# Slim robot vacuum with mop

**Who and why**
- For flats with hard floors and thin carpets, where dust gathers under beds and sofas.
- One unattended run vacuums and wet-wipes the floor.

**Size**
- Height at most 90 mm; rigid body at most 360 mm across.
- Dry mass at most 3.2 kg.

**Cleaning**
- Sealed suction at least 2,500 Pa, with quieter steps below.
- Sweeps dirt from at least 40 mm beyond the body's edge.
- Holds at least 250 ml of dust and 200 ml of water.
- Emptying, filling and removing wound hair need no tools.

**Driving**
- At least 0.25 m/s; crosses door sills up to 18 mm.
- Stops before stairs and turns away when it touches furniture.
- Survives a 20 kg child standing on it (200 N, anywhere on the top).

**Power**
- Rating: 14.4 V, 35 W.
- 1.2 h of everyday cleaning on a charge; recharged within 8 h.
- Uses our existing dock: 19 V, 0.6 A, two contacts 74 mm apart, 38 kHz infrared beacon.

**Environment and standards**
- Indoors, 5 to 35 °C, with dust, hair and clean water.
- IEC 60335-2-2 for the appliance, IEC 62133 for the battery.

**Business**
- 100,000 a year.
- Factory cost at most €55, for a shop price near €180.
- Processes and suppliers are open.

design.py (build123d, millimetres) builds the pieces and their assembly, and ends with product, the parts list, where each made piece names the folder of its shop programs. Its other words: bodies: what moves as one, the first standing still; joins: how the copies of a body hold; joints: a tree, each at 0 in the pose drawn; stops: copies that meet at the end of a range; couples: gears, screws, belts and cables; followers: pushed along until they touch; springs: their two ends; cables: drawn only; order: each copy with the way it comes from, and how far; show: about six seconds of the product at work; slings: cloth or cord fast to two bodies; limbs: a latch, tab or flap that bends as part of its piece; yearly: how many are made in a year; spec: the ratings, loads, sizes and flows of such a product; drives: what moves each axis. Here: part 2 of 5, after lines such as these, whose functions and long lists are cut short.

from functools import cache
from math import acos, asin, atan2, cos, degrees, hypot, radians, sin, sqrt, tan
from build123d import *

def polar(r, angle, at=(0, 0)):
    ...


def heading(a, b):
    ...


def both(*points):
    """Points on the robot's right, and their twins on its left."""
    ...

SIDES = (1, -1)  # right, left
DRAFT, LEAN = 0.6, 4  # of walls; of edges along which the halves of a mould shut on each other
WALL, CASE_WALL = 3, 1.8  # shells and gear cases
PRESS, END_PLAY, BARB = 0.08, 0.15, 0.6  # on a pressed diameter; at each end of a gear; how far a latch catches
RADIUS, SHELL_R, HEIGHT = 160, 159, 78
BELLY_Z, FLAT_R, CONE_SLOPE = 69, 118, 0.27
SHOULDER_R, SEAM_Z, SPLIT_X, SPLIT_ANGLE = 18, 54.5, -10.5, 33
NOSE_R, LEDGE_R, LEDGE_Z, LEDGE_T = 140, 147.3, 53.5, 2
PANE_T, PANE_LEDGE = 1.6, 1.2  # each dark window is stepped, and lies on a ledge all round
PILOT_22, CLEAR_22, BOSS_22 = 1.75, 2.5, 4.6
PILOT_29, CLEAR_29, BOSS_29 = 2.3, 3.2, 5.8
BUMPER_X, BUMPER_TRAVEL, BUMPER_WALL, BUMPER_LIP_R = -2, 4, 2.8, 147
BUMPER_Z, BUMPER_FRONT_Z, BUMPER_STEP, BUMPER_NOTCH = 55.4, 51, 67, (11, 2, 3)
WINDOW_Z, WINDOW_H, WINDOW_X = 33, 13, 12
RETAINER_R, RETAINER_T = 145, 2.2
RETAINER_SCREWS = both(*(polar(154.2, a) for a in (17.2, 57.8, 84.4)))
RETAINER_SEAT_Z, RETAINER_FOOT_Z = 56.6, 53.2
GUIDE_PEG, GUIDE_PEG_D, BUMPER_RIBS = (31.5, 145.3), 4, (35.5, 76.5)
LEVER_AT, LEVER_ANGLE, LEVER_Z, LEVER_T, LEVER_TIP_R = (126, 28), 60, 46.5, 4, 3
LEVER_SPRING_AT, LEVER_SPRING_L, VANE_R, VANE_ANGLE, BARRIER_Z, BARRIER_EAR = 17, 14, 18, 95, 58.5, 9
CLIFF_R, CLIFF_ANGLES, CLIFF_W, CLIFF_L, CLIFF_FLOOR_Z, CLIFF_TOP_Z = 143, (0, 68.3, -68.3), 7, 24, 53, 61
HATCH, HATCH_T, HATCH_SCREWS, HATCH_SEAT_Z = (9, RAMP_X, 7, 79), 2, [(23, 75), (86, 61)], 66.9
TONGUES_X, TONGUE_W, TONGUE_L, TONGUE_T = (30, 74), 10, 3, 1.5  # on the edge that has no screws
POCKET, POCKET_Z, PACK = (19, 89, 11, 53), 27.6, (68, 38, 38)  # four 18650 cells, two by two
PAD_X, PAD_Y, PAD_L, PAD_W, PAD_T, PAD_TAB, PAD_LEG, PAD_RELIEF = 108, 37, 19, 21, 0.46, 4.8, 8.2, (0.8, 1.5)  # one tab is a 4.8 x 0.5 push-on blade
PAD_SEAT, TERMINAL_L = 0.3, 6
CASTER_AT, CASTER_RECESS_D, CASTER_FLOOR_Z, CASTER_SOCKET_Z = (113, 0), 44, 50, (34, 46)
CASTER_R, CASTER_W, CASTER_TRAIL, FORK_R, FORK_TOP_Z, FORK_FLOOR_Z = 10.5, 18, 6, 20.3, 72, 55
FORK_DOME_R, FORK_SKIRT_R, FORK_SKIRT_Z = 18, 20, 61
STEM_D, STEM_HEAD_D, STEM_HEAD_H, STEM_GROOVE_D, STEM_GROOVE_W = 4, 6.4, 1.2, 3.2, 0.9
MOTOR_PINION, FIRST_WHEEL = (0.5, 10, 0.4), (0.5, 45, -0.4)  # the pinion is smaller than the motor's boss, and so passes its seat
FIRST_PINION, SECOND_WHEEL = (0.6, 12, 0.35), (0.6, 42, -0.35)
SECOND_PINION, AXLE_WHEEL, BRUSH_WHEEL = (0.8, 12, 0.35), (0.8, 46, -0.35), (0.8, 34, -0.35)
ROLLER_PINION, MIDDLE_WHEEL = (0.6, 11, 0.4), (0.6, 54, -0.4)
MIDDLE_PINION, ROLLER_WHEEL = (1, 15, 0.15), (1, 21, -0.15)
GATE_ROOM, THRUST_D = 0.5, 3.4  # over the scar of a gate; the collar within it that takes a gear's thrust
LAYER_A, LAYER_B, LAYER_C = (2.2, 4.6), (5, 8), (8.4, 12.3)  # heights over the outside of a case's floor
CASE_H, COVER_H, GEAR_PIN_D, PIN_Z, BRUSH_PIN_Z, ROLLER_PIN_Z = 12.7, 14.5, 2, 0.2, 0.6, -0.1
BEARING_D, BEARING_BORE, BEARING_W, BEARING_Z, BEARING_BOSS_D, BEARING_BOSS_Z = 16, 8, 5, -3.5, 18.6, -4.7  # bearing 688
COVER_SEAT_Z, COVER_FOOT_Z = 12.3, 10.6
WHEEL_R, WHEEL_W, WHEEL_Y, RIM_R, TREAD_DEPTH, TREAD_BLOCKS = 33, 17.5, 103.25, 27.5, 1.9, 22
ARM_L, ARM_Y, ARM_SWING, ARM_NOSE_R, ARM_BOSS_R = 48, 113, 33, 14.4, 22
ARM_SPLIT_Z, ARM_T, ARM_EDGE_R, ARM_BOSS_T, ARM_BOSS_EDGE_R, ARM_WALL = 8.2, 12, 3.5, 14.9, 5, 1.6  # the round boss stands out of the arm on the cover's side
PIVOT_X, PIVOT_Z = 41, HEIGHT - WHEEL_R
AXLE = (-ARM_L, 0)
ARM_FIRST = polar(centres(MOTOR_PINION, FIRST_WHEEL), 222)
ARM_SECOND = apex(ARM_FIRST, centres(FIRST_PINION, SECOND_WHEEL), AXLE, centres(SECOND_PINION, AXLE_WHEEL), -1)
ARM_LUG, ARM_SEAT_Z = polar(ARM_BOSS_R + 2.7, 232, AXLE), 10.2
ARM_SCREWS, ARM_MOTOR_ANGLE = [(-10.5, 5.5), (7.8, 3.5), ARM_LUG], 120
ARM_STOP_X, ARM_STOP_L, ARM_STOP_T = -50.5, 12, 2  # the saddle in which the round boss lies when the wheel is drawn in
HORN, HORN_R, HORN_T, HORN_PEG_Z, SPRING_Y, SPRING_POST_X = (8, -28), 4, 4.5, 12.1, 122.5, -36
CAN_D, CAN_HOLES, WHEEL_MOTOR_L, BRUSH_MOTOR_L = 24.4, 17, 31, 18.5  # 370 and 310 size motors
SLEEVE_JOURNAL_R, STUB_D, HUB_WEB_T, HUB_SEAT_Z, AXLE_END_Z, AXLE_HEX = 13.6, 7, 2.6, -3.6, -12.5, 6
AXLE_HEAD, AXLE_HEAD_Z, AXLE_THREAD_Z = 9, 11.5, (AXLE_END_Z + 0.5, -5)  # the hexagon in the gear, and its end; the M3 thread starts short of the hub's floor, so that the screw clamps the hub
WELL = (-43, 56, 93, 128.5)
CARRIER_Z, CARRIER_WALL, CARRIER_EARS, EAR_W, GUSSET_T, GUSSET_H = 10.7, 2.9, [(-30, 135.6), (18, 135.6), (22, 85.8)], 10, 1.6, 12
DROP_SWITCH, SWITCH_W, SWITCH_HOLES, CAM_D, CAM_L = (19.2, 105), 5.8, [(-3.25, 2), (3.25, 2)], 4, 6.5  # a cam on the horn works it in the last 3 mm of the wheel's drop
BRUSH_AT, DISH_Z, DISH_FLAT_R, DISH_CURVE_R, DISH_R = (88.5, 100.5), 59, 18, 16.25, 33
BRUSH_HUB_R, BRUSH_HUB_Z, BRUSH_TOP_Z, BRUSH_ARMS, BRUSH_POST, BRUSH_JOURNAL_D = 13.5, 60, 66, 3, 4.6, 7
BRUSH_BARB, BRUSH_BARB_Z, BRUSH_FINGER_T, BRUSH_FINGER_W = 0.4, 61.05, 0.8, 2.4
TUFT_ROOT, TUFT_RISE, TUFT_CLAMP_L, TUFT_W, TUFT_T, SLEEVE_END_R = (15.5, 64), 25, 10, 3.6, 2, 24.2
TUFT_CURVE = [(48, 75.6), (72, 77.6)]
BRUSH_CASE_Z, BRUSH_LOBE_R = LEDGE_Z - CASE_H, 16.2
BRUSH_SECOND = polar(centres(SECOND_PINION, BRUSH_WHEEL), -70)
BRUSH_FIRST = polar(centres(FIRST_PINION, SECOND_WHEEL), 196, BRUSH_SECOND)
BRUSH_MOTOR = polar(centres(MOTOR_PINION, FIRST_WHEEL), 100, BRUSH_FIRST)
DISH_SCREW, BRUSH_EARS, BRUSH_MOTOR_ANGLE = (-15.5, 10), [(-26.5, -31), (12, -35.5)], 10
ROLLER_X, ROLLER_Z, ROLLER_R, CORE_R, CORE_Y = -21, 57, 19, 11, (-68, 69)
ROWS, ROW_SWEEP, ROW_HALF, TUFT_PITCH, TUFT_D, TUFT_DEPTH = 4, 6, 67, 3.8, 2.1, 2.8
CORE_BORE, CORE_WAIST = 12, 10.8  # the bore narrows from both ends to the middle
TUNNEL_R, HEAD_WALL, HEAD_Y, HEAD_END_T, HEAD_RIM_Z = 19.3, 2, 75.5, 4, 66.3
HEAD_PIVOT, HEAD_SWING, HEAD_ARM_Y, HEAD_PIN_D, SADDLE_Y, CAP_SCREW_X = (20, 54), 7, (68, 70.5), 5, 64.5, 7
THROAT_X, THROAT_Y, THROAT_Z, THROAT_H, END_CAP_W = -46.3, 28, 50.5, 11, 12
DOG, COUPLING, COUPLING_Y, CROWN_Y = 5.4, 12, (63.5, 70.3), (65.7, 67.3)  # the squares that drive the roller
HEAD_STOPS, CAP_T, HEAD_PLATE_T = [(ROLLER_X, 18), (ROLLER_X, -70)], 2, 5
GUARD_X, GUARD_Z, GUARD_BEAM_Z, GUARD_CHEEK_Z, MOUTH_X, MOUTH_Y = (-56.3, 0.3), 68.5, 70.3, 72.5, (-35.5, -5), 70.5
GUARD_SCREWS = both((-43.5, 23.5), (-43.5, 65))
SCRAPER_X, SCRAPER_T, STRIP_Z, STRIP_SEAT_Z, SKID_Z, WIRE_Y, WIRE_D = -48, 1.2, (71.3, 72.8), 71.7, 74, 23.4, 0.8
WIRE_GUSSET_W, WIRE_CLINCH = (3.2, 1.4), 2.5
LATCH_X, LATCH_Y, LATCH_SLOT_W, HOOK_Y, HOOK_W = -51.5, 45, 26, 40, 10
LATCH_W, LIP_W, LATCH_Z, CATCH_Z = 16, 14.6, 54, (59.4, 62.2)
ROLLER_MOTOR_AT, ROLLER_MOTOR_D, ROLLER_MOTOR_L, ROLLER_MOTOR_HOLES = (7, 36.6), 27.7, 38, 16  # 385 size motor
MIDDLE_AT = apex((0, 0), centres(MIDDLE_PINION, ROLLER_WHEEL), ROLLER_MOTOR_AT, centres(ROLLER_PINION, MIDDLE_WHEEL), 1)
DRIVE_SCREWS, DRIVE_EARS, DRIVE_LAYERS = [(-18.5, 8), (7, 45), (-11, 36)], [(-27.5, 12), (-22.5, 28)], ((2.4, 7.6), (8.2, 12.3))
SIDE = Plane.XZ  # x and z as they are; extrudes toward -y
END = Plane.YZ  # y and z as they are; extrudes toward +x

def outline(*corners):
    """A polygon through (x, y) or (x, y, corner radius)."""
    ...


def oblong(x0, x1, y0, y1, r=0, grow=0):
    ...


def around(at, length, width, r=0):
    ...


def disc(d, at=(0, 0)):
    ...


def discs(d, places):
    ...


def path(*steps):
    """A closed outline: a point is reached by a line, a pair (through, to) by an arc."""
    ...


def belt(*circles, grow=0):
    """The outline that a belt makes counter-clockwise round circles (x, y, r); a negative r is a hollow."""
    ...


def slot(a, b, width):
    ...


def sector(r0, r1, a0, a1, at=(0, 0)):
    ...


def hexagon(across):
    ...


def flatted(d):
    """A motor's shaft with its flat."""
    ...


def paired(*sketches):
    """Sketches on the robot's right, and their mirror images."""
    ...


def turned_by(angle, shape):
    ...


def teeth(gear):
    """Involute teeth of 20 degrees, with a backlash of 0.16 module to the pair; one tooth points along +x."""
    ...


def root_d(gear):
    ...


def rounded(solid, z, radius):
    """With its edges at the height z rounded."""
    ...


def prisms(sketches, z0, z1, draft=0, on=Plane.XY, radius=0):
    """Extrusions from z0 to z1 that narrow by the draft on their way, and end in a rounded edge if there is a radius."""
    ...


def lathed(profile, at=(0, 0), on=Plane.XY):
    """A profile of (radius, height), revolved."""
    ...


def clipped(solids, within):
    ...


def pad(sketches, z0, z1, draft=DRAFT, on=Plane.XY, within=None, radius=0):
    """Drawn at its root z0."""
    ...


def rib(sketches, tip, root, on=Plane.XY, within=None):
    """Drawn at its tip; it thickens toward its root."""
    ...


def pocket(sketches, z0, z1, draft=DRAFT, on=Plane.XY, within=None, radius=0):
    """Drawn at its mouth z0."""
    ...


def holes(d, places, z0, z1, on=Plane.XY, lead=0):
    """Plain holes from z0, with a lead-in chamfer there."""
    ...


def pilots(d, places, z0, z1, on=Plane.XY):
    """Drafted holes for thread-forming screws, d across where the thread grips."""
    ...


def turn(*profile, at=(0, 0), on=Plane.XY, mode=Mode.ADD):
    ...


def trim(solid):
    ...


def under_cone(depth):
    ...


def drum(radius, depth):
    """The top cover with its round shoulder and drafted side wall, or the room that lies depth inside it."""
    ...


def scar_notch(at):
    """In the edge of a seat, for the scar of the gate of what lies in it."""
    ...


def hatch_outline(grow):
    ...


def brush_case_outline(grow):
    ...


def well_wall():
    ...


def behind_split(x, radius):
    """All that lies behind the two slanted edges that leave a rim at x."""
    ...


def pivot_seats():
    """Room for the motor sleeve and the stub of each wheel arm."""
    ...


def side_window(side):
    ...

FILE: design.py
def make_right_side_window():
    return side_window(1)


def make_left_side_window():
    return side_window(-1)


def window_band(grow, outer, inner):
    """The bumper's window: a band with round ends."""
    r = WINDOW_H / 2 + grow
    x = WINDOW_X + WINDOW_H / 2
    band = path((170, WINDOW_Z - r), (170, WINDOW_Z + r), (x, WINDOW_Z + r), ((x - r, WINDOW_Z), (x, WINDOW_Z - r)))
    return clipped(prisms(band, -170, 170, on=SIDE), outer - inner)


def bumper_rim_cuts(reach=170):
    """The step in the bumper's rim round the nose, and a notch near each end."""
    x, width, depth = BUMPER_NOTCH
    return prisms(sector(150, reach, -BUMPER_STEP, BUMPER_STEP), BUMPER_FRONT_Z, 60, -LEAN) + prisms(paired(oblong(x - width / 2, x + width / 2, RADIUS - 5, reach)), BUMPER_Z + 1, BUMPER_Z - depth, LEAN)


def make_bumper():
    room = drum(RADIUS, BUMPER_WALL)
    with BuildPart() as bumper:
        pad(oblong(BUMPER_X, 170, -170, 170) - disc(2 * BUMPER_LIP_R), BUMPER_Z, 0, 0, within=drum(RADIUS, 0) - room)
        add(bumper_rim_cuts(), mode=Mode.SUBTRACT)
        add(window_band(0.1 - PANE_LEDGE, drum(RADIUS + 2, 0), room), mode=Mode.SUBTRACT)
        add(window_band(0.1, drum(RADIUS + 2, 0), drum(RADIUS, PANE_T + 0.1)), mode=Mode.SUBTRACT)
        pocket(scar_notch((0, WINDOW_Z + WINDOW_H / 2)), 170, 150, 0, END, within=drum(RADIUS + 2, 0) - drum(RADIUS, PANE_T + 0.1))

        # Ribs that slide under the chassis' ledge, and posts for the retainer's screws
        clip = drum(RADIUS, BUMPER_WALL - 0.02)
        rib([turned_by(side * a, oblong(BUMPER_LIP_R + 0.7, RADIUS, -0.6, 0.6)) for a in BUMPER_RIBS for side in SIDES], LEDGE_Z - 0.3, 0, within=clip)
        rib(discs(BOSS_22 - 0.5, RETAINER_SCREWS), RETAINER_FOOT_Z, 0, within=clip)
        rib([turned_by(heading((0, 0), at), oblong(hypot(*at), RADIUS, -1.5, 1.5)) for at in RETAINER_SCREWS], BUMPER_FRONT_Z - 1, 0, within=clip)
        pilots(PILOT_22, RETAINER_SCREWS, RETAINER_FOOT_Z, RETAINER_FOOT_Z - 17)
    return bumper.part


def make_bumper_window():
    with BuildPart() as window:
        add(window_band(0, drum(RADIUS, 0.05), drum(RADIUS, PANE_T + 0.08)))
        add(window_band(-PANE_LEDGE, drum(RADIUS, 1), drum(RADIUS, BUMPER_WALL - 0.08)))
    return window.part


def make_bumper_retainer():
    with BuildPart() as retainer:
        # A half ring, notched round the drop sensors and the brushes
        ring = disc(2 * RADIUS) - disc(2 * RETAINER_R) - behind_split(BUMPER_X, RADIUS)
        notch = outline((140, -22), (152.4, -16, 3), (152.4, 16, 3), (140, 22))
        ring = ring - [turned_by(a, notch) for a in CLIFF_ANGLES] - discs(2 * (BRUSH_LOBE_R + BUMPER_TRAVEL + 0.6), both(BRUSH_AT))
        pad(ring, 50, 70, 0, within=under_cone(0) - under_cone(RETAINER_T))
        rim = disc(2 * RADIUS) - disc(2 * (RADIUS - BUMPER_WALL))
        pad(rim - behind_split(BUMPER_X, RADIUS), BUMPER_Z, 60, 0, within=under_cone(1))
        pad(sector(RADIUS - BUMPER_WALL + 0.3, RADIUS, 0.1 - BUMPER_STEP, BUMPER_STEP - 0.1), BUMPER_Z, BUMPER_FRONT_Z + 0.1, 1)
        runners = paired(sector(RETAINER_R + 0.1, RETAINER_R + 1.7, 10, 38), sector(RETAINER_R + 0.1, RETAINER_R + 1.7, 81, 86.5))
        rib(runners, LEDGE_Z + LEDGE_T + 0.2, 64, within=under_cone(1))
        rib(discs(GUIDE_PEG_D, both(GUIDE_PEG)), LEDGE_Z + 0.2, 64, within=under_cone(1))
        rib(discs(5.4, RETAINER_SCREWS), RETAINER_FOOT_Z, 56)
        rib(discs(7, RETAINER_SCREWS), LEDGE_Z + LEDGE_T + 0.2, 64, within=under_cone(1))
        pocket(discs(4.6, RETAINER_SCREWS), 62, RETAINER_SEAT_Z, 0)
        holes(CLEAR_22, RETAINER_SCREWS, 50, 60)
    return retainer.part


LEVER_WALL_R = RADIUS - BUMPER_WALL - (SEAM_Z - LEVER_Z + LEVER_T / 2) * tan(radians(DRAFT)) - 0.02
_along = LEVER_AT[0] * cos(radians(LEVER_ANGLE)) + LEVER_AT[1] * sin(radians(LEVER_ANGLE))
LEVER_L = sqrt(_along**2 - hypot(*LEVER_AT) ** 2 + (LEVER_WALL_R - LEVER_TIP_R) ** 2) - _along  # its tip touches the bumper


def make_bumper_lever():
    with BuildPart() as lever:  # the same both ways up, so it serves left and right
        plan = disc(8) + oblong(0, LEVER_L, -1.5, 1.5) + disc(2 * LEVER_TIP_R, (LEVER_L, 0)) + oblong(LEVER_SPRING_AT - 3.5, LEVER_SPRING_AT + 3.5, 0, 2.5) + turned_by(VANE_ANGLE, oblong(0, VANE_R, -1.5, 1.5))
        for way in SIDES:
            pad(plan, 0, way * LEVER_T / 2)
            pad(turned_by(VANE_ANGLE, around((VANE_R, 0), 1.6, 2.6)), 0, way * 7.5)
        turn((0, 2), (1.9, 2), (1.9, 5), (1.3, 6), (0, 6), at=(-LEVER_SPRING_AT, 0), on=Plane((0, 0, 0), x_dir=(-1, 0, 0), z_dir=(0, 1, 0)))
        holes(4.5, [(0, 0)], -LEVER_T / 2, LEVER_T / 2)
    return lever.part


def make_battery_hatch():
    with BuildPart() as hatch:
        pad(hatch_outline(0), BELLY_Z, BELLY_Z - HATCH_T, 0)
        pad(discs(7, HATCH_SCREWS), BELLY_Z - 1, HATCH_SEAT_Z - 1.7)
        pad(oblong(*POCKET, 2.6, -0.4) - oblong(*POCKET, 1.3, -1.7), BELLY_Z - 1, POCKET_Z + PACK[2] + 0.1)  # locates it
        z = BELLY_Z - HATCH_T
        for x in TONGUES_X:  # they hook under the chassis
            tongue = outline((POCKET[2] + 1, z), (HATCH[2] - TONGUE_L + 0.6, z), (HATCH[2] - TONGUE_L, z - 0.5), (HATCH[2] - TONGUE_L, z - TONGUE_T), (POCKET[2] + 1, z - TONGUE_T))
            pad(tongue, x - TONGUE_W / 2, x + TONGUE_W / 2, 0, END)
        pocket(discs(4.7, HATCH_SCREWS), 70, HATCH_SEAT_Z, 0)
        holes(CLEAR_22, HATCH_SCREWS, 60, 70)
    return hatch.part


def make_battery_pad():
    with BuildPart() as cushion:  # squeezed by 30 % between hatch and pack
        pad(around((0, 0), 56, 18, 2), 0, 2, 0)
    return cushion.part


def pad_blank():
    with BuildPart() as contact:
        # A plate with a tab bent down at each end
        half, r = PAD_W / 2, PAD_T
        pad(around((0, 0), PAD_L, PAD_W) - paired(around((0, half), PAD_TAB + 2 * PAD_RELIEF[0], 2 * PAD_RELIEF[1])), 0, PAD_T, 0)
        outer = outline((-half, -PAD_LEG), (half, -PAD_LEG), (half, PAD_T, r + PAD_T), (-half, PAD_T, r + PAD_T))
        inner = outline((PAD_T - half, -PAD_LEG), (half - PAD_T, -PAD_LEG), (half - PAD_T, 0, r), (PAD_T - half, 0, r))
        pad(outer - inner, -PAD_TAB / 2, PAD_TAB / 2, 0, END)
    return contact.part


def make_charging_pad():
    y, z, r = PAD_W / 2 - PAD_T, PAD_SEAT - WALL - 0.02, PAD_T
    tip = y - r - (PAD_LEG + z + r - radians(90) * (r + PAD_T / 2))
    with BuildPart() as contact:  # once it is in its seat, the outer tab is folded over the inside of the floor
        add(pad_blank())
        pocket(around((0, y), PAD_L, 2), z + 2 * r, -PAD_LEG, 0)
        pad(outline((y + PAD_T, z + 2 * r), (y, z + 2 * r), (y, z, r), (tip, z), (tip, z - PAD_T), (y + PAD_T, z - PAD_T, r + PAD_T)), -PAD_TAB / 2, PAD_TAB / 2, 0, END)
    return contact.part


def make_drop_sensor_window():
    with BuildPart() as window:
        pad(around((0, 0), CLIFF_W - 0.3, CLIFF_L - 0.3, 1.4), 0, 1.5, 0)
        chamfer(window.faces().sort_by(Axis.Z)[-1].edges(), 0.5)
    return window.part


CASTER_Z = HEIGHT - CASTER_R

def make_caster_fork():
    def dome(depth):  # it already slopes where it leaves the chassis, so that it rides up a sill
        foot = degrees(asin(1 - (FORK_TOP_Z - FORK_SKIRT_Z) / FORK_DOME_R))
        centre, r = polar(-FORK_DOME_R, foot, (FORK_SKIRT_R, FORK_SKIRT_Z)), FORK_DOME_R - depth
        return lathed(path((0, FORK_FLOOR_Z - 2), (FORK_R - depth, FORK_FLOOR_Z - 2), polar(r, foot, centre), (polar(r, 45, centre), polar(r, 90, centre)), (0, FORK_TOP_Z - depth)))

    mouth = lambda grow: around((-CASTER_TRAIL, 0), 2 * CASTER_R + 1.8 + 2 * grow, CASTER_W + 0.9 + 2 * grow, 5.5 + grow)
    with BuildPart() as fork:
        add(dome(0) - dome(1.8))
        rib(mouth(1.5), FORK_FLOOR_Z - 2, 75, within=dome(1))
        rib(oblong(-CASTER_TRAIL - 2.2, -CASTER_TRAIL + 2.2, -19, 19), CASTER_Z - 3, 75, within=dome(1))
        rib(disc(7.6), CASTER_SOCKET_Z[1] + 0.05, FORK_FLOOR_Z - 1)
        add(rounded(prisms(mouth(0), FORK_FLOOR_Z, 76, -DRAFT)[0], FORK_FLOOR_Z, 1), mode=Mode.SUBTRACT)
        holes(STEM_D - PRESS, [(0, 0)], FORK_FLOOR_Z, CASTER_SOCKET_Z[1], lead=0.3)
        holes(2.5, [(-CASTER_TRAIL, CASTER_Z)], -22, 22, SIDE)
    return fork.part


def make_caster_roller():
    with BuildPart() as roller:
        half, end_r = CASTER_W / 2, 7.3
        turn((1.45, -half), (end_r, -half), ((CASTER_R, 0), (end_r, half)), (1.45, half), (1.35, 0))
        for way in SIDES:  # cored from both ends
            turn((2.9, way * half), (end_r - 1.3, way * half), (end_r - 1.5, way * 1), (3.1, way * 1), mode=Mode.SUBTRACT)
    return roller.part


STEM_L, STEM_GROOVE = FORK_FLOOR_Z - CASTER_SOCKET_Z[0] + 2.5, FORK_FLOOR_Z - CASTER_SOCKET_Z[0] + 0.05


def make_caster_stem():
    with BuildPart() as stem:  # grooved for a 3.2 x 0.7 rubber ring, which lets the caster be pulled out for cleaning
        r, head = STEM_D / 2, STEM_HEAD_D / 2
        turn((0, -STEM_L), (r - 0.3, -STEM_L), (r, 0.3 - STEM_L), (r, 0), (head, 0), (head, STEM_HEAD_H - 0.3), (head - 0.3, STEM_HEAD_H), (0, STEM_HEAD_H))
        pocket(disc(STEM_HEAD_D) - disc(STEM_GROOVE_D), -STEM_GROOVE, -STEM_GROOVE - STEM_GROOVE_W, 0)
    return stem.part


# Gears and gear cases, built along z from the outside of the case's floor

LAST_PIN = GEAR_PIN_D + 0.12  # a gear's bore on its pin
SEAT_LAND = 2.8  # of a bearing's seat is straight; the rest is its lead-in


def dish(gear, hub_d, z, depth):
    """Thins a gear's web between hub and rim."""
    pocket(disc(root_d(gear) - 3.2 * gear[0] - 1) - disc(hub_d), z, z + depth, 0)


def scar_groove(d, at):
    """In a cover, round a gear's pin."""
    pocket(disc(d, at) - disc(THRUST_D, at), CASE_H, CASE_H + GATE_ROOM, 0)


def keyed_bore(d, z0, z1):
    """A pinion's bore, pressed on a flatted shaft of d."""
    pocket(flatted(d - 0.05), z0, z1, 0)
    turn((0, z0), (d / 2 + 0.15, z0), (0.3 * d, z0 + 0.2 * d + 0.15), (0, z0 + 0.2 * d + 0.15), mode=Mode.SUBTRACT)


def make_motor_pinion():
    with BuildPart() as pinion:
        pad(teeth(MOTOR_PINION), LAYER_A[0] - 0.1, LAYER_A[1] + 0.3, 0)
        keyed_bore(2, LAYER_A[0] - 0.1, LAYER_B[1])
    return pinion.part


def make_first_gear():
    with BuildPart() as gear:
        pad(teeth(FIRST_WHEEL), *LAYER_A, 0)
        pad(teeth(FIRST_PINION), LAYER_A[1], LAYER_B[1] + 0.2, 0)
        pad(disc(4.6), LAYER_A[0], CASE_WALL + END_PLAY, 0)
        pad(disc(5.6), LAYER_B[1] + 0.2, CASE_H - END_PLAY)
        holes(LAST_PIN, [(0, 0)], CASE_WALL + END_PLAY, CASE_H, lead=0.2)
    return gear.part


def make_second_gear():
    with BuildPart() as gear:
        pad(teeth(SECOND_WHEEL), *LAYER_B, 0)
        pad(teeth(SECOND_PINION), LAYER_B[1], CASE_H - END_PLAY, 0)
        pad(disc(4.6), LAYER_B[0], CASE_WALL + END_PLAY)
        dish(SECOND_WHEEL, 7, LAYER_B[0], 1)
        holes(LAST_PIN, [(0, 0)], CASE_WALL + END_PLAY, CASE_H, lead=0.2)
    return gear.part


def bearing_shaft(top):
    """A gear's shaft through a 688 bearing, with a shoulder on the inner ring."""
    shoulder, r = BEARING_Z + BEARING_W, (BEARING_BORE + PRESS) / 2
    turn((0, top), (5.2, top), (5.05, shoulder), (r, shoulder), (r, shoulder - SEAT_LAND), (r - 0.07, BEARING_Z + 0.3), (r - 0.35, BEARING_Z), (0, BEARING_Z))


def make_wheel_axle():
    shoulder, r = BEARING_Z + BEARING_W, BEARING_BORE / 2 + 0.005
    with BuildPart() as axle:  # of steel, as its thinner hexagon carries the wheel's load
        pad(hexagon(AXLE_HEAD), shoulder, AXLE_HEAD_Z, 0)
        turn((0, shoulder + 1), (r, shoulder + 1), (r, BEARING_Z + 0.3), (r - 0.3, BEARING_Z), (0, BEARING_Z))
        pad(hexagon(AXLE_HEX), BEARING_Z, AXLE_THREAD_Z[0])
        holes(5.2, [(0, 0)], AXLE_HEAD_Z, 6.5)  # for the stub in the arm's cover
        holes(3, [(0, 0)], *AXLE_THREAD_Z)
    return axle.part


def make_axle_gear():
    with BuildPart() as gear:  # moulded round the axle, with a lip over its end that takes the thrust
        pad(teeth(AXLE_WHEEL), *LAYER_C, 0)
        dish(AXLE_WHEEL, 14, LAYER_C[1], -1.5)
        pad(disc(13.6), 2.4, CASE_H - END_PLAY, 0)
        pocket(hexagon(AXLE_HEAD), 2, AXLE_HEAD_Z, 0)
        pocket(disc(5.3), CASE_H, AXLE_HEAD_Z - 0.5, 0)
    return gear.part


def bearing_seat(at):
    """The bearing is shut in between this shoulder and the gear's; the press only keeps it from turning."""
    r = (BEARING_D - PRESS) / 2
    turn((0, CASE_WALL), (r + 0.35, CASE_WALL), (r + 0.07, CASE_WALL - 0.3), (r, BEARING_Z + SEAT_LAND), (r, BEARING_Z), (6.6, BEARING_Z), (6.6, -6), (0, -6), at=at, mode=Mode.SUBTRACT)


def motor_holes(at, spacing, angle):
    return [polar(spacing / 2, angle + a, at) for a in (0, 180)]


def case(plan, screws):
    """A gear case's floor, wall and screw bosses."""
    pad(plan(0), CASE_H, 0)
    pocket(plan(-1.6), CASE_H, CASE_WALL, radius=0.8)
    rib(discs(BOSS_22, screws), COVER_FOOT_Z, 1)
    pilots(PILOT_22, screws, COVER_FOOT_Z, 1.2)
    pocket(discs(7.3, screws), CASE_H + 1, COVER_FOOT_Z, 0)


def cover(plan, screws, pins):
    """Its cover, with a rounded edge and sunk screw seats that locate it."""
    pad(plan(0), CASE_H, COVER_H, 0)
    fillet(faces().sort_by(Axis.Z)[-1].edges(), 1.4)
    pad(discs(7, screws), CASE_H + 0.5, COVER_FOOT_Z)
    pocket(discs(4.65, screws), COVER_H, COVER_SEAT_Z)
    holes(CLEAR_22, screws, 9, COVER_H)
    holes(GEAR_PIN_D + 0.05, pins, CASE_H, COVER_H, lead=0.3)


# Drive wheels


def arm_outline(grow):
    """From the pivot it runs round the two gear pins into the axle's boss."""
    return belt((0, 0, ARM_NOSE_R), (*ARM_SECOND, 15), (*ARM_FIRST, 13.9), grow=grow)


def boss_outline(grow):
    return disc(2 * (ARM_BOSS_R + grow), AXLE)


def lug_outline():
    return slot(ARM_LUG, polar(ARM_BOSS_R - 2, heading(AXLE, ARM_LUG), AXLE), 7.4)


def arm_case():
    journal, pins = WELL[2] + 0.4 - ARM_Y, [ARM_FIRST, ARM_SECOND]

    # The arm, the round boss for the axle's gear, a lug for a screw, and the horn for the spring
    pad(arm_outline(0), ARM_SPLIT_Z, 0, radius=2.5)
    pad(boss_outline(0), ARM_SPLIT_Z, 0, radius=1.5)
    pad(lug_outline(), ARM_SPLIT_Z, 2.6)
    pad(slot((3, -12), HORN, 2 * HORN_R), HORN_T, 0)
    rib(slot((5, -11.5), (HORN[0] + 1, HORN[1] + 1), 2.6), ARM_SPLIT_Z - 0.4, HORN_T - 1)  # braces the spring's peg on the wall
    pocket([arm_outline(-ARM_WALL), boss_outline(-ARM_WALL)], ARM_SPLIT_Z, CASE_WALL, radius=0.9)
    rib(discs(BOSS_22, ARM_SCREWS[:2]), ARM_SPLIT_Z, 1)
    pilots(PILOT_22, ARM_SCREWS, ARM_SPLIT_Z, 2.6)
    rib(disc(5, HORN), HORN_PEG_Z, 1)
    pilots(PILOT_22, [HORN], HORN_PEG_Z, 1.5)
    pad(disc(CAM_D, HORN), 0, -CAM_L)

    # The motor's sleeve, which is the pivot's inner journal, and the seats of motor, bearing and pins
    turn((CAN_D / 2 + 0.1, CASE_WALL), (ARM_NOSE_R - 0.35, CASE_WALL), (ARM_NOSE_R - 0.57, journal), (SLEEVE_JOURNAL_R, journal), (SLEEVE_JOURNAL_R - 0.05, journal - 4), (CAN_D / 2 + 0.37, journal - 4))
    pad(disc(CAN_D + 1), 0, 1, 0)
    pad(disc(BEARING_BOSS_D, AXLE), 0.5, BEARING_BOSS_Z)
    bearing_seat(AXLE)
    holes(6.6, [(0, 0)], 0, CASE_WALL, lead=0.3)
    holes(3.2, motor_holes((0, 0), CAN_HOLES, ARM_MOTOR_ANGLE), 0, CASE_WALL)
    pad(discs(4, pins), 0.5, -0.7)
    holes(GEAR_PIN_D - 0.02, pins, CASE_WALL, PIN_Z, lead=0.2)


def arm_cover():
    pins, flange = [ARM_FIRST, ARM_SECOND], WELL[3] - 0.3 - ARM_Y
    hump = lambda grow: belt((*ARM_FIRST, 4.6), (*ARM_SECOND, 8.1), grow=grow)

    # A low tray over the arm, a high round one over the axle's gear, and a hump over the two pins, which locate it
    pad(arm_outline(0), ARM_SPLIT_Z, ARM_T, radius=ARM_EDGE_R)
    pad(boss_outline(0), ARM_SPLIT_Z, ARM_BOSS_T, radius=ARM_BOSS_EDGE_R)
    pad(hump(0), ARM_T - 1, COVER_H, radius=1.8)
    pad(lug_outline(), ARM_SPLIT_Z, ARM_SEAT_Z)
    pocket(arm_outline(-ARM_WALL), ARM_SPLIT_Z, ARM_T - CASE_WALL, radius=1.7)
    pocket(boss_outline(-ARM_WALL), ARM_SPLIT_Z, ARM_BOSS_T - CASE_WALL, radius=3)
    pocket(hump(-ARM_WALL), ARM_SPLIT_Z, CASE_H)

    # Screw seats, and the ends of the pins, the pivot and the axle
    rib(discs(7, ARM_SCREWS[:2]), ARM_SPLIT_Z, ARM_T - 1)
    pocket(discs(4.65, ARM_SCREWS[:2]), ARM_T, ARM_SEAT_Z)
    holes(CLEAR_22, ARM_SCREWS, ARM_SPLIT_Z, ARM_T)
    pad(discs(4, pins), COVER_H - 0.15, COVER_H + 0.6)
    holes(GEAR_PIN_D + 0.05, pins, CASE_H, PIN_Z + 14.1, lead=0.3)
    scar_groove(5.7, ARM_FIRST)
    scar_groove(7, ARM_SECOND)
    turn((0, ARM_T - 1), (4.9, ARM_T - 1), (4.85, flange), (STUB_D / 2, flange), (STUB_D / 2 - 0.04, 18.4), (STUB_D / 2 - 0.4, 18.8), (0, 18.8))
    pocket(disc(3.8), ARM_T - CASE_WALL, 17.2)
    turn((0, COVER_H), (5, COVER_H), (5, CASE_H), (2.52, CASE_H), (2.46, 7.4), (2.1, 7), (0, 7), at=AXLE)  # the axle gear's second bearing
    pocket(disc(2.2, AXLE), ARM_BOSS_T, 8.5)


def make_left_arm_case():
    with BuildPart() as arm:
        arm_case()
    return arm.part


def make_right_arm_case():
    with BuildPart() as arm:
        arm_case()
        mirror(about=Plane.XZ, mode=Mode.REPLACE)
    return arm.part


def make_left_arm_cover():
    with BuildPart() as lid:
        arm_cover()
    return lid.part


def make_right_arm_cover():
    with BuildPart() as lid:
        arm_cover()
        mirror(about=Plane.XZ, mode=Mode.REPLACE)
    return lid.part


WHEEL_Z = (WHEEL_Y - WHEEL_W / 2 - ARM_Y, WHEEL_Y + WHEEL_W / 2 - ARM_Y)


def make_wheel_hub():
    inner, outer = WHEEL_Z
    with BuildPart() as hub:
        # Rim, web and a collar that laps the arm's bearing boss to keep hair out
        add(lathed(outline((3.3, inner), (RIM_R - 0.2, inner), (RIM_R, outer), (RIM_R - 2.6, outer), (RIM_R - 2.8, inner + HUB_WEB_T, 1.3), (5.3, inner + HUB_WEB_T, 0.8), (5.1, HUB_SEAT_Z + 0.1), (0, HUB_SEAT_Z + 0.1), (0, AXLE_END_Z - 2.4), (3.2, AXLE_END_Z - 2.4))))
        rib(disc(BEARING_BOSS_D + 4.2) - disc(BEARING_BOSS_D + 1.2), outer, inner + 1)
        rib([turned_by(45 * k, oblong(4.5, RIM_R - 1, -0.65, 0.65)) for k in range(8)], BEARING_BOSS_Z - 1.5, inner + 1)
        pocket(hexagon(AXLE_HEX + 0.1), HUB_SEAT_Z + 0.2, AXLE_END_Z)
        holes(CLEAR_29, [(0, 0)], inner, 0)
    return hub.part


def make_tyre():
    inner, outer = WHEEL_Z
    mid, step, base = (inner + outer) / 2, 360 / TREAD_BLOCKS, WHEEL_R - TREAD_DEPTH
    with BuildPart() as tyre:
        turn((RIM_R - 0.2, inner), (base - 0.1, inner), (base, mid), (base - 0.1, outer), (RIM_R, outer))
        for edge, shift in ((inner, 0), (outer, step / 2)):  # two staggered rows of blocks
            pad([sector(base - 1, WHEEL_R, k * step + shift - 0.33 * step, k * step + shift + 0.33 * step) for k in range(TREAD_BLOCKS)], mid, edge)
    return tyre.part


HORN_Z = PIVOT_Z + HORN[1]
HORN_STOP_X = PIVOT_X + HORN[0] * cos(radians(ARM_SWING)) + HORN[1] * sin(radians(ARM_SWING)) - HORN_R
SPRING_POST_Z = HORN_Z + 3.6
SWITCH_SEAT_Z, SWITCH_LEAD_X = HORN_Z - SWITCH_W / 2, DROP_SWITCH[0] - 5
SWITCH_PEG, SWITCH_SCREW = ((DROP_SWITCH[0] + z, DROP_SWITCH[1] - x) for x, z in SWITCH_HOLES)


def carrier():
    """A cup over wheel and arm, with the other half of the pivot's seats."""
    pad(well_wall(), PIVOT_Z, CARRIER_Z - CARRIER_WALL)
    for x, y in CARRIER_EARS:  # each ear is a channel, with a gusset on both sides of its screw
        way, wall = (1, WELL[3]) if y > WHEEL_Y else (-1, WELL[2])
        tip = y + way * 3.5
        pad(oblong(x - EAR_W / 2, x + EAR_W / 2, wall, tip), PIVOT_Z, PIVOT_Z - 2.2, 0)
        gusset = outline((wall, PIVOT_Z - 1), (tip, PIVOT_Z - 1), (tip, PIVOT_Z - 3), (wall, PIVOT_Z - 3 - GUSSET_H))
        for edge in SIDES:
            pad(gusset, x - EAR_W, x + EAR_W, 0, END, within=prisms(around((x + edge * (EAR_W - GUSSET_T) / 2, y), GUSSET_T, 30), PIVOT_Z - 2.2, PIVOT_Z - 4 - GUSSET_H, DRAFT)[0])
    pocket(oblong(*WELL, 2.5), PIVOT_Z, CARRIER_Z, radius=1.4)
    axle_x, stop_x, stop_y = PIVOT_X - ARM_L, PIVOT_X + ARM_STOP_X, (ARM_Y + 1.5, ARM_Y + 5.5)
    saddle = around((axle_x, stop_y[0] + ARM_STOP_T / 2), ARM_STOP_L, ARM_STOP_T) + oblong(stop_x - ARM_STOP_T, stop_x, *stop_y)  # it bears beside the case's floor, and a cross rib braces it
    rib(saddle, PIVOT_Z - ARM_BOSS_R + 1, CARRIER_Z - 1)
    pocket(disc(2 * ARM_BOSS_R, (axle_x, PIVOT_Z)), -ARM_Y, -stop_y[1] - 1, 0, SIDE)
    rib(oblong(HORN_STOP_X - 5.2, HORN_STOP_X - 0.03, ARM_Y, ARM_Y + 3.2), HORN_Z + 2, CARRIER_Z - 1)
    rib(disc(5, (SPRING_POST_X, SPRING_Y)), SPRING_POST_Z, CARRIER_Z - 1)
    pilots(PILOT_22, [(SPRING_POST_X, SPRING_Y)], SPRING_POST_Z, CARRIER_Z)
    holes(CLEAR_29, CARRIER_EARS, PIVOT_Z, 40)
    rib([disc(BOSS_22, SWITCH_SCREW), disc(3.6, SWITCH_PEG)], SWITCH_SEAT_Z, CARRIER_Z - 1)  # the drop switch lies on its side, on a peg and a screw
    pad(disc(2.3, SWITCH_PEG), SWITCH_SEAT_Z, SWITCH_SEAT_Z + 3)
    pilots(PILOT_22, [SWITCH_SCREW], SWITCH_SEAT_Z, CARRIER_Z - CARRIER_WALL)
    pocket(around((SWITCH_LEAD_X, WELL[2] - 1), 6, 6), 5, CARRIER_Z + 5)  # for the switch's lead and its plug
    pivot_seats()


def make_right_wheel_carrier():
    with BuildPart() as cup:
        carrier()
    return cup.part


def make_left_wheel_carrier():
    with BuildPart() as cup:
        carrier()
        mirror(about=Plane.XZ, mode=Mode.REPLACE)
    return cup.part


# Side brushes


def brush_case():
    pad([slot(BRUSH_EARS[0], BRUSH_FIRST, 7), slot(BRUSH_EARS[1], BRUSH_SECOND, 7)], CASE_H, CASE_H - 2, 0)
    pad(disc(BOSS_29, DISH_SCREW), CASE_H, 2)
    pad(brush_case_outline(0), CASE_H, 0)
    pocket(brush_case_outline(-1.6), CASE_H, CASE_WALL, radius=0.7)
    turn((0, 1), (3.6, 1), (3.55, LAYER_C[0] - 1 - END_PLAY), (1.85, LAYER_C[0] - 1 - END_PLAY), (1.8, 11.2), (1.5, 11.5), (0, 11.5))  # the brush gear turns on it
    pocket(disc(4), 0, 5.5)
    pilots(PILOT_29, [DISH_SCREW], CASE_H, 3.5)
    holes(CLEAR_29, BRUSH_EARS, CASE_H, 9)
    holes(6.6, [BRUSH_MOTOR], 0, CASE_WALL, lead=0.3)
    holes(3.2, motor_holes(BRUSH_MOTOR, CAN_HOLES, BRUSH_MOTOR_ANGLE), 0, CASE_WALL)
    holes(GEAR_PIN_D - 0.02, [BRUSH_FIRST, BRUSH_SECOND], CASE_WALL, BRUSH_PIN_Z, lead=0.2)


def make_right_brush_case():
    with BuildPart() as housing:
        brush_case()
    return housing.part


def make_left_brush_case():
    with BuildPart() as housing:
        brush_case()
        mirror(about=Plane.XZ, mode=Mode.REPLACE)
    return housing.part


def brush_notches():
    """Where the side brush's two barbs catch the post."""
    x, low, z = BRUSH_POST / 2 - BRUSH_BARB - 0.1, BRUSH_HUB_Z - BRUSH_CASE_Z, BRUSH_BARB_Z - 0.05 - BRUSH_CASE_Z
    return [outline((way * x, low), (way * (x + 1), low), (way * (x + 1), z + 1), (way * x, z)) for way in SIDES]


BRUSH_POST_Z = BRUSH_TOP_Z - 1.6 - GATE_ROOM - BRUSH_CASE_Z


def make_brush_gear():
    shoulder, top = BRUSH_HUB_Z - BRUSH_CASE_Z, BRUSH_POST_Z
    with BuildPart() as gear:
        pad(teeth(BRUSH_WHEEL), *LAYER_C, 0)
        dish(BRUSH_WHEEL, 10, LAYER_C[1], -1.5)
        r = BRUSH_JOURNAL_D / 2
        turn((0, LAYER_C[0] - 1), (r, LAYER_C[0] - 1), (r, LAYER_C[0]), (4.6, LAYER_C[0]), (4.6, CASE_H - END_PLAY), (r, CASE_H - END_PLAY), (r - 0.06, shoulder), (0, shoulder))
        pad(around((0, 0), BRUSH_POST, BRUSH_POST, 0.5), shoulder, top, 0)
        chamfer(gear.faces().sort_by(Axis.Z)[-1].edges(), 0.4)
        pocket(disc(3.9), LAYER_C[0] - 1, shoulder - 2)
        pocket(brush_notches(), -BRUSH_FINGER_W / 2 - 0.3, BRUSH_FINGER_W / 2 + 0.3, 0, SIDE)
    return gear.part


TUFT_PLANE = Plane((TUFT_ROOT[0], 0, TUFT_ROOT[1]), x_dir=(cos(radians(TUFT_RISE)), 0, sin(radians(TUFT_RISE))), z_dir=(-sin(radians(TUFT_RISE)), 0, cos(radians(TUFT_RISE))))


def make_side_brush_hub():
    def cap(depth):
        r, top = BRUSH_HUB_R - depth, BRUSH_TOP_Z - depth
        return lathed(path((0, BRUSH_HUB_Z), (r, BRUSH_HUB_Z), (r - 0.05, BRUSH_HUB_Z + 1.8), ((r - 0.9, top - 1.7), (r - 3, top - 0.7)), (5, top) if depth else ((7, top - 0.2), (2, top)), (0, top)))

    with BuildPart() as hub:
        add(cap(0))
        for k in range(BRUSH_ARMS):  # a sleeve round each bundle of bristles
            arm = Plane(Rot(0, 0, 360 * k / BRUSH_ARMS) * TUFT_PLANE.location)
            pad(oblong(-4.6, TUFT_CLAMP_L, -TUFT_W / 2 - 1.1, TUFT_W / 2 + 1.1), -TUFT_T / 2 - 1.1, TUFT_T / 2 + 1, 0, arm)
        trim(prisms(disc(2 * SLEEVE_END_R), BRUSH_HUB_Z, HEIGHT)[0])
        add(cap(1.6), mode=Mode.SUBTRACT)
        for k in range(BRUSH_ARMS):
            arm = Plane(Rot(0, 0, 360 * k / BRUSH_ARMS) * TUFT_PLANE.location)
            pocket(oblong(0, TUFT_CLAMP_L + 1, -TUFT_W / 2, TUFT_W / 2), -TUFT_T / 2, TUFT_T / 2, 0, arm)

        # Two jaws take the post's torque; two barbed fingers snap into its notches
        half, root = BRUSH_FINGER_W / 2, BRUSH_TOP_Z - 1
        tip, face, z = BRUSH_POST / 2 - BRUSH_BARB, BRUSH_POST / 2 + 0.05, BRUSH_HUB_Z + 0.15
        rib(disc(9) - around((0, 0), 12, BRUSH_FINGER_W + 1) - around((0, 0), 2 * face + 0.1, 2 * face), BRUSH_HUB_Z, root)
        for way in SIDES:
            across = lambda *points: outline(*((way * x, z) for x, z in points))
            finger = across((tip, root), (tip, z + 0.45), (tip + 0.45, z), (face + BRUSH_FINGER_T, z), (face + BRUSH_FINGER_T + 0.05, root))
            pad(finger, -3, 3, 0, SIDE, within=prisms(around((0, 0), 10, 2 * half), BRUSH_HUB_Z, root, -DRAFT)[0])
            slit = across((tip - 0.6, root + 2), (face + 0.06, root + 2), (face, BRUSH_BARB_Z + face - tip), (tip - 0.6, BRUSH_BARB_Z - 0.6))
            pocket(slit, -half - 0.15, half + 0.15, 0, SIDE)  # each barb is formed through a slit in the cap
    return hub.part


def make_bristle_bundle():
    bend = polar(TUFT_CLAMP_L + 3, TUFT_RISE, TUFT_ROOT)
    with BuildPart() as bundle:
        with BuildSketch(SIDE) as side_view:
            with BuildLine():
                for way in SIDES:
                    off = lambda p, angle: polar(way * TUFT_T / 2, angle + 90, p)
                    Line(off(TUFT_ROOT, TUFT_RISE), off(bend, TUFT_RISE))
                    ThreePointArc(off(bend, TUFT_RISE), off(TUFT_CURVE[0], 11), off(TUFT_CURVE[1], 0))
                Line(polar(TUFT_T / 2, TUFT_RISE + 90, TUFT_ROOT), polar(-TUFT_T / 2, TUFT_RISE + 90, TUFT_ROOT))
                Line(polar(TUFT_T / 2, 90, TUFT_CURVE[1]), polar(-TUFT_T / 2, 90, TUFT_CURVE[1]))
            make_face()
        extrude(side_view.sketch, TUFT_W / 2, both=True)
    return bundle.part


# Cleaning head

HEAD_IN_Y = HEAD_Y - HEAD_END_T
GUARD_UNDER_Z, SHELF_Z = HEAD_RIM_Z + 0.05, HEAD_RIM_Z - 2.2
HEAD_FRONT = ROLLER_X + TUNNEL_R + HEAD_WALL
LIP_X, GUARD_BOSS_Z = LATCH_X - 0.95, STRIP_SEAT_Z - 7  # the edge that a latch catches; the end of a screw's boss


def tunnel(grow, top=HEAD_RIM_Z):
    r, lean = TUNNEL_R + grow, (top - ROLLER_Z) * tan(radians(DRAFT))
    return path((ROLLER_X - r - lean, top), (ROLLER_X - r, ROLLER_Z), ((ROLLER_X, ROLLER_Z - r), (ROLLER_X + r, ROLLER_Z)), (ROLLER_X + r + lean, top))


def throat(grow):
    return slot((THROAT_H / 2 - THROAT_Y, THROAT_Z), (THROAT_Y - THROAT_H / 2, THROAT_Z), THROAT_H + 2 * grow)


def end_plate():
    return prisms(oblong(-70, 10, HEAD_Y - HEAD_PLATE_T, 90), HEAD_RIM_Z, 10, DRAFT)[0]


def on_head(u, v):
    return ROLLER_X + u, ROLLER_Z - v


def make_head_housing():
    (px, pz), front = HEAD_PIVOT, HEAD_FRONT
    with BuildPart() as head:
        pad(tunnel(HEAD_WALL), -HEAD_Y, HEAD_Y, 0, SIDE)

        # Shelves for the guard's latches, the throat that the bellows goes on, and the plate for the gear case
        pad(paired(oblong(GUARD_X[0], ROLLER_X, THROAT_Y + 4.2, HEAD_Y - HEAD_PLATE_T - 1.5)), HEAD_RIM_Z, SHELF_Z, 0)
        pad(throat(HEAD_WALL), THROAT_X, ROLLER_X, -DRAFT, END)
        rib(oblong(ROLLER_X - TUNNEL_R - HEAD_WALL - 0.3, ROLLER_X, -THROAT_Y - 3.5, THROAT_Y + 3.5), HEAD_RIM_Z, THROAT_Z - 1)
        plate = belt((*on_head(*DRIVE_EARS[0]), 4), (*on_head(*DRIVE_EARS[1]), 4), (ROLLER_X, 44, 6), (ROLLER_X - 16, 58, 4))
        pad(plate, -HEAD_Y, HEAD_PLATE_T - HEAD_Y, 0, SIDE, within=end_plate())

        # Pivot arms; their shoulders meet the chassis when the head hangs out
        rise = BELLY_Z - WALL - pz
        shoulder = (px - 17, pz + (rise - 17 * sin(radians(HEAD_SWING))) / cos(radians(HEAD_SWING)))
        arm = outline((front - 4, pz - 5), (px, pz - 4.5), (px + 4.5, pz - 2), (px + 4.5, pz + 2), (px, pz + 4), (px - 8, pz + 4), shoulder, (front - 1.5, shoulder[1] - 0.7))
        for side in SIDES:
            y0, y1 = (side * y for y in HEAD_ARM_Y)
            pad(arm, y0, y1, 0, SIDE, within=prisms(oblong(-10, 50, -y0, -y1), shoulder[1] + 0.1, 45, DRAFT)[0])
            turn((0, y0 + side), (HEAD_PIN_D / 2, y0 + side), (HEAD_PIN_D / 2, y0 - side * 5), (HEAD_PIN_D / 2 - 0.4, y0 - side * 5.4), (0, y0 - side * 5.4), at=HEAD_PIVOT, on=SIDE)

        # Bridges that the guard's front hooks go under, and lipped walls for its latches
        pad(paired(around((front + 0.5, HOOK_Y), 3, HOOK_W + 5)), *CATCH_Z[::-1], 0)
        wall = outline((LIP_X - 3.5, SHELF_Z + 1), (LIP_X - 3.3, LATCH_Z), (LIP_X, LATCH_Z), (LIP_X, LATCH_Z + 0.3), (LIP_X - 1.3, LATCH_Z + 2.5), (LIP_X - 1.4, SHELF_Z + 1))
        for block in prisms(paired(around((LIP_X, LATCH_Y), 12, LIP_W)), LATCH_Z, SHELF_Z + 1, -LEAN):
            pad(wall, -HEAD_Y, HEAD_Y, 0, SIDE, within=block)

        pocket(tunnel(0, 70), -HEAD_Y, HEAD_Y, 0, SIDE, within=prisms(oblong(-60, 20, -HEAD_IN_Y, HEAD_IN_Y), HEAD_RIM_Z + 0.1, 30, DRAFT)[0])
        pocket(throat(0), THROAT_X - 2, ROLLER_X, DRAFT, END)
        pocket(paired(oblong(front - 3, front + 0.3, HOOK_Y - HOOK_W / 2 - 0.3, HOOK_Y + HOOK_W / 2 + 0.3)), 70, CATCH_Z[0] - 3.2, 0)
        pocket(paired(oblong(LIP_X - 1.42, LATCH_X + 2.4, LATCH_Y - LATCH_W / 2 - 0.5, LATCH_Y + LATCH_W / 2 + 0.5)), 70, SHELF_Z, 0)
        pocket(discs(5, GUARD_SCREWS), 70, GUARD_BOSS_Z - 1.2, 0)

        # Seats for the bearing boss and the roller's end cap
        pocket(slot((ROLLER_X, ROLLER_Z), (ROLLER_X, 80), BEARING_BOSS_D + 0.2), -HEAD_Y - 1, -HEAD_IN_Y + 1, 0, SIDE)
        pocket(oblong(ROLLER_X - END_CAP_W / 2 - 0.1, ROLLER_X + END_CAP_W / 2 + 0.1, -HEAD_Y - 1, -HEAD_IN_Y + 1), ROLLER_Z - END_CAP_W / 2, 70, -DRAFT)
        pilots(PILOT_22, [on_head(*at) for at in DRIVE_EARS], -HEAD_Y, HEAD_PLATE_T - HEAD_Y, SIDE)
    return head.part


def make_pivot_cap():
    with BuildPart() as cap:
        with BuildSketch():
            SlotCenterToCenter(2 * CAP_SCREW_X, 5.6)
            with GridLocations(2 * CAP_SCREW_X, 0, 2, 1):
                Circle(CLEAR_22 / 2, mode=Mode.SUBTRACT)
        extrude(amount=-CAP_T)
    return cap.part


def drive_outline(grow):
    return belt((0, 0, 13.4), (*MIDDLE_AT, 18.7), (*ROLLER_MOTOR_AT, 13.9), (*DRIVE_SCREWS[2], 5.5), (*DRIVE_SCREWS[0], 5.5), grow=grow)


def make_roller_gear_case():
    with BuildPart() as housing:
        pad([slot(at, (0, at[1]), 6.5) for at in DRIVE_EARS], 0, 2, 0)
        case(drive_outline, DRIVE_SCREWS)
        pad(disc(BEARING_BOSS_D), 0.5, BEARING_BOSS_Z)
        bearing_seat((0, 0))
        holes(10.2, [ROLLER_MOTOR_AT], 0, CASE_WALL, lead=0.3)
        holes(2.7, motor_holes(ROLLER_MOTOR_AT, ROLLER_MOTOR_HOLES, 0), 0, CASE_WALL)
        holes(GEAR_PIN_D - 0.02, [MIDDLE_AT], CASE_WALL, 0, lead=0.2)
        holes(CLEAR_22, DRIVE_EARS, 0, 2)
    return housing.part


def make_roller_gear_cover():
    with BuildPart() as lid:
        cover(drive_outline, DRIVE_SCREWS, [])
        holes(GEAR_PIN_D + 0.05, [MIDDLE_AT], CASE_H, ROLLER_PIN_Z + 14.1, lead=0.3)
        scar_groove(6, MIDDLE_AT)

        # A saddle backs the roller gear's pin right up to the gear; it is open toward the middle gear's teeth
        pad(turned_by(heading((0, 0), MIDDLE_AT), disc(6) & oblong(-4, 0.6, -4, 4)), CASE_H + 0.5, DRIVE_LAYERS[0][1] + END_PLAY)
        holes(GEAR_PIN_D - 0.02, [(0, 0)], DRIVE_LAYERS[0][1], ROLLER_PIN_Z + 14, lead=0.35)
    return lid.part


def make_roller_pinion():
    with BuildPart() as pinion:
        pad(teeth(ROLLER_PINION), DRIVE_LAYERS[1][0] - 0.6, DRIVE_LAYERS[1][1], 0)
        keyed_bore(2.3, DRIVE_LAYERS[1][0] - 0.6, CASE_H)
    return pinion.part


def make_middle_gear():
    low, high = DRIVE_LAYERS
    with BuildPart() as gear:
        pad(teeth(MIDDLE_WHEEL), *high, 0)
        pad(teeth(MIDDLE_PINION), high[0], low[0] - 0.2, 0)
        dish(MIDDLE_WHEEL, 5.5, high[1], -1.8)
        pocket(disc(9.6) - disc(5.5), high[1], low[0] + 2)
        pad(disc(5), low[0], CASE_WALL + END_PLAY, 0)
        pad(disc(5.5), high[1], CASE_H - END_PLAY, 0)
        holes(LAST_PIN, [(0, 0)], CASE_WALL + END_PLAY, CASE_H, lead=0.2)
    return gear.part


DOG_Z = COUPLING_Y[0] + 0.2 - HEAD_Y


def make_roller_gear():
    low = DRIVE_LAYERS[0]
    with BuildPart() as gear:
        pad(teeth(ROLLER_WHEEL), *low, 0)
        bearing_shaft(low[1])
        pad(around((0, 0), DOG, DOG, 0.8), BEARING_Z, DOG_Z)
        pocket(disc(14.5) - disc(6), low[1], low[0] + 2)
        holes(LAST_PIN, [(0, 0)], low[1], ROLLER_PIN_Z - 0.3, lead=0.2)
        pocket(disc(2.4), DOG_Z, -1.8, 1)
    return gear.part


def make_roller_coupling():
    (tip, back), (low, high) = ((y - HEAD_Y for y in span) for span in (COUPLING_Y, CROWN_Y))
    square = around((0, 0), COUPLING, COUPLING, 2)
    with BuildPart() as coupling:  # pressed on the gear's square; its flats are crowned, so that the roller can be tilted out
        pad(square, low, high, 0)
        pad(square, low, tip, 9)
        pad(square, high, back, 9)
        pocket(around((0, 0), DOG - 0.06, DOG - 0.06, 0.77), BEARING_Z, tip)
        pocket(around((0, 0), DOG + 0.7, DOG + 0.7, 1.1), back, back - 0.45, 45)
    return coupling.part


def tufts():
    """The places of one V-shaped row, each with z along its tuft; there are none where the guard's wires cross."""
    along = [k * TUFT_PITCH for k in range(-16, 17) if abs(abs(k * TUFT_PITCH) - WIRE_Y) > 1]
    return [Pos(0, y, 0) * Rot(0, degrees(asin(ROW_SWEEP * (1 - 2 * abs(y) / ROW_HALF) / (CORE_R + 0.3))), 0) for y in along]


TUFT_HOLES = [Rot(0, 360 * k / ROWS, 0) * place for k in range(ROWS) for place in tufts()]
TUFT_FOOT = CORE_R - TUFT_DEPTH


def roller_blank():
    y0, y1, r = -CORE_Y[0], -CORE_Y[1], (BEARING_D - PRESS) / 2
    with BuildPart() as core:
        # A tube with a 688 bearing seat in one end and a square socket in the other
        turn((BEARING_D / 2 + 0.3, y0), (CORE_R, y0), (CORE_R, y1), (CORE_BORE / 2, y1), (CORE_WAIST / 2, 0), (CORE_BORE / 2, y0 - BEARING_W), (r, y0 - BEARING_W), (r, y0 - BEARING_W + SEAT_LAND), (r + 0.07, y0 - 0.3), on=SIDE)
        pocket(around((0, 0), COUPLING + 0.3, COUPLING + 0.3, 2), y1, y1 + 6.2, on=SIDE)
        pocket(around((0, 0), COUPLING + 1.1, COUPLING + 1.1, 2.4), y1, y1 + 0.5, 45, SIDE)
    return core.part


def make_roller_core():
    hole = lathed(outline((0, TUFT_FOOT - 0.3 * TUFT_D), (TUFT_D / 2, TUFT_FOOT), (TUFT_D / 2, CORE_R + 1), (0, CORE_R + 1)))
    with BuildPart() as core:
        add(roller_blank())
        add([place * hole for place in TUFT_HOLES], mode=Mode.SUBTRACT)  # drilled on the tufting machine
    return core.part


def make_bristle_row():
    with BuildPart() as row:  # each tuft is folded round a staple that bites into its hole; the staples are not drawn
        add([place * Solid.make_cylinder((TUFT_D + PRESS) / 2, ROLLER_R - TUFT_FOOT - 0.1, Plane.XY.offset(TUFT_FOOT)) for place in tufts()])
    return row.part

def make_roller_end_cap():
    y0, half, r = -CORE_Y[0], END_CAP_W / 2, (BEARING_BORE + PRESS) / 2
    with BuildPart() as cap:
        turn((0, y0 - BEARING_W), (r - 0.35, y0 - BEARING_W), (r - 0.07, y0 - BEARING_W + 0.3), (r, y0 - SEAT_LAND), (r, y0), (5.1, y0), (5.1, y0 + 1), (9.2, y0 + 1), (9.2, HEAD_IN_Y - 0.3), (0, HEAD_IN_Y - 0.3), on=SIDE)
        pad(oblong(-half, half, -half, HEAD_RIM_Z - ROLLER_Z, 1), HEAD_IN_Y - 1, HEAD_Y, on=SIDE)
        pocket(oblong(-half, half, -half, HEAD_RIM_Z - ROLLER_Z, 1, -1.7), HEAD_Y, HEAD_IN_Y - 0.3, on=SIDE)
        pocket(disc(4.4), HEAD_Y, y0 - BEARING_W + 1.6, on=SIDE)
    return cap.part


WIRE_FEET = (MOUTH_X[0] - 3.6, MOUTH_X[1] + 2.3)


def make_roller_guard():
    rear, front = GUARD_X
    with BuildPart() as guard:
        # Frame, rear beam and the cheeks that arch over the roller's ends
        pad(outline((front, -HEAD_Y, 1), (front, HEAD_Y, 1), (rear + 5, HEAD_Y), (rear, HEAD_Y - 4), (rear, 4 - HEAD_Y), (rear + 5, -HEAD_Y)), GUARD_UNDER_Z, GUARD_Z, 0)
        pad(outline((SCRAPER_X - 2, GUARD_Z - 1), (SCRAPER_X - 2, GUARD_Z), (SCRAPER_X - 0.2, GUARD_BEAM_Z), (MOUTH_X[0], GUARD_BEAM_Z), (MOUTH_X[0], GUARD_Z - 1)), -HEAD_Y, HEAD_Y, 0, SIDE)
        cheek = path((-44, GUARD_Z), (-37, GUARD_CHEEK_Z), (ROLLER_X - 3, GUARD_CHEEK_Z), ((-13, GUARD_CHEEK_Z - 1.1), (-3, GUARD_Z)))
        for side in SIDES:
            pad(cheek, side * (MOUTH_Y + 1), side * HEAD_Y, 0, SIDE, within=prisms(oblong(-60, 5, -side * (MOUTH_Y + 1), -side * HEAD_Y), GUARD_Z - 0.1, 75, 1)[0])
        pocket(oblong(*MOUTH_X, -MOUTH_Y, MOUTH_Y), GUARD_UNDER_Z, 72, -1)
        pocket(disc(2 * TUNNEL_R, (ROLLER_X, ROLLER_Z)), -MOUTH_Y + 0.2, MOUTH_Y - 0.2, 0, SIDE)

        # Two hooks at the front go in tilted; two latches at the rear let go over 45 degree ramps when a finger pulls in their slots
        z, tip = LATCH_Z - 0.05, LIP_X - BARB
        latch = outline((LATCH_X + 0.7, GUARD_UNDER_Z), (LATCH_X - 0.7, GUARD_UNDER_Z), (LIP_X + 0.1, z + 0.1), (tip, z - BARB), (tip, z - BARB - 0.4), (LATCH_X - 0.5, z - 3), (LATCH_X + 0.45, z - 3))
        z = CATCH_Z[0] - 0.05
        hook = outline((front - 1.6, GUARD_UNDER_Z), (front, GUARD_UNDER_Z), (front + 0.1, z), (front + 0.3 + BARB, z), (front + 0.3 + BARB, z - 0.9), (front + 0.3, z - 1.6), (front - 1.45, z - 1.6))
        pocket(paired(oblong(LATCH_X - 3.6, LATCH_X - 0.7, LATCH_Y - LATCH_SLOT_W / 2, LATCH_Y + LATCH_SLOT_W / 2)), 70, 60, 0)
        for profile, y, width in ((latch, LATCH_Y, LATCH_W), (hook, HOOK_Y, HOOK_W)):
            for block in prisms(paired(around((ROLLER_X, y), 80, width)), GUARD_UNDER_Z, 50, LEAN):
                pad(profile, -HEAD_Y, HEAD_Y, 0, SIDE, within=block)
        pad(discs(4.4, GUARD_SCREWS), GUARD_UNDER_Z, GUARD_BOSS_Z, 0)
        pilots(PILOT_22, GUARD_SCREWS, GUARD_BEAM_Z, GUARD_BOSS_Z)

        # A gusset under the front end of each wire, and holes for its feet
        (root, tip), x, z = WIRE_GUSSET_W, WIRE_FEET[1] - 0.7, WIRE_TOP - WIRE_D / 2 - 0.05
        gusset = outline((x, GUARD_UNDER_Z), (x, GUARD_Z), (x - 0.9, z - 1), (WIRE_KNEE_X, z), (WIRE_KNEE_X, z - 1.2), (x - WIRE_CLINCH - 0.5, GUARD_UNDER_Z))
        for block in prisms(paired(outline((x, WIRE_Y - root / 2), (x, WIRE_Y + root / 2), (WIRE_KNEE_X, WIRE_Y + tip / 2), (WIRE_KNEE_X, WIRE_Y - tip / 2))), 60, 75):
            pad(gusset, -HEAD_Y, HEAD_Y, 0, SIDE, within=block)
        holes(WIRE_D + 0.2, both((WIRE_FEET[0], WIRE_Y)), GUARD_BEAM_Z, 65, lead=0.4)
        holes(WIRE_D + 0.2, both((WIRE_FEET[1], WIRE_Y)), GUARD_UNDER_Z, GUARD_Z + 1, lead=0.25)
    return guard.part
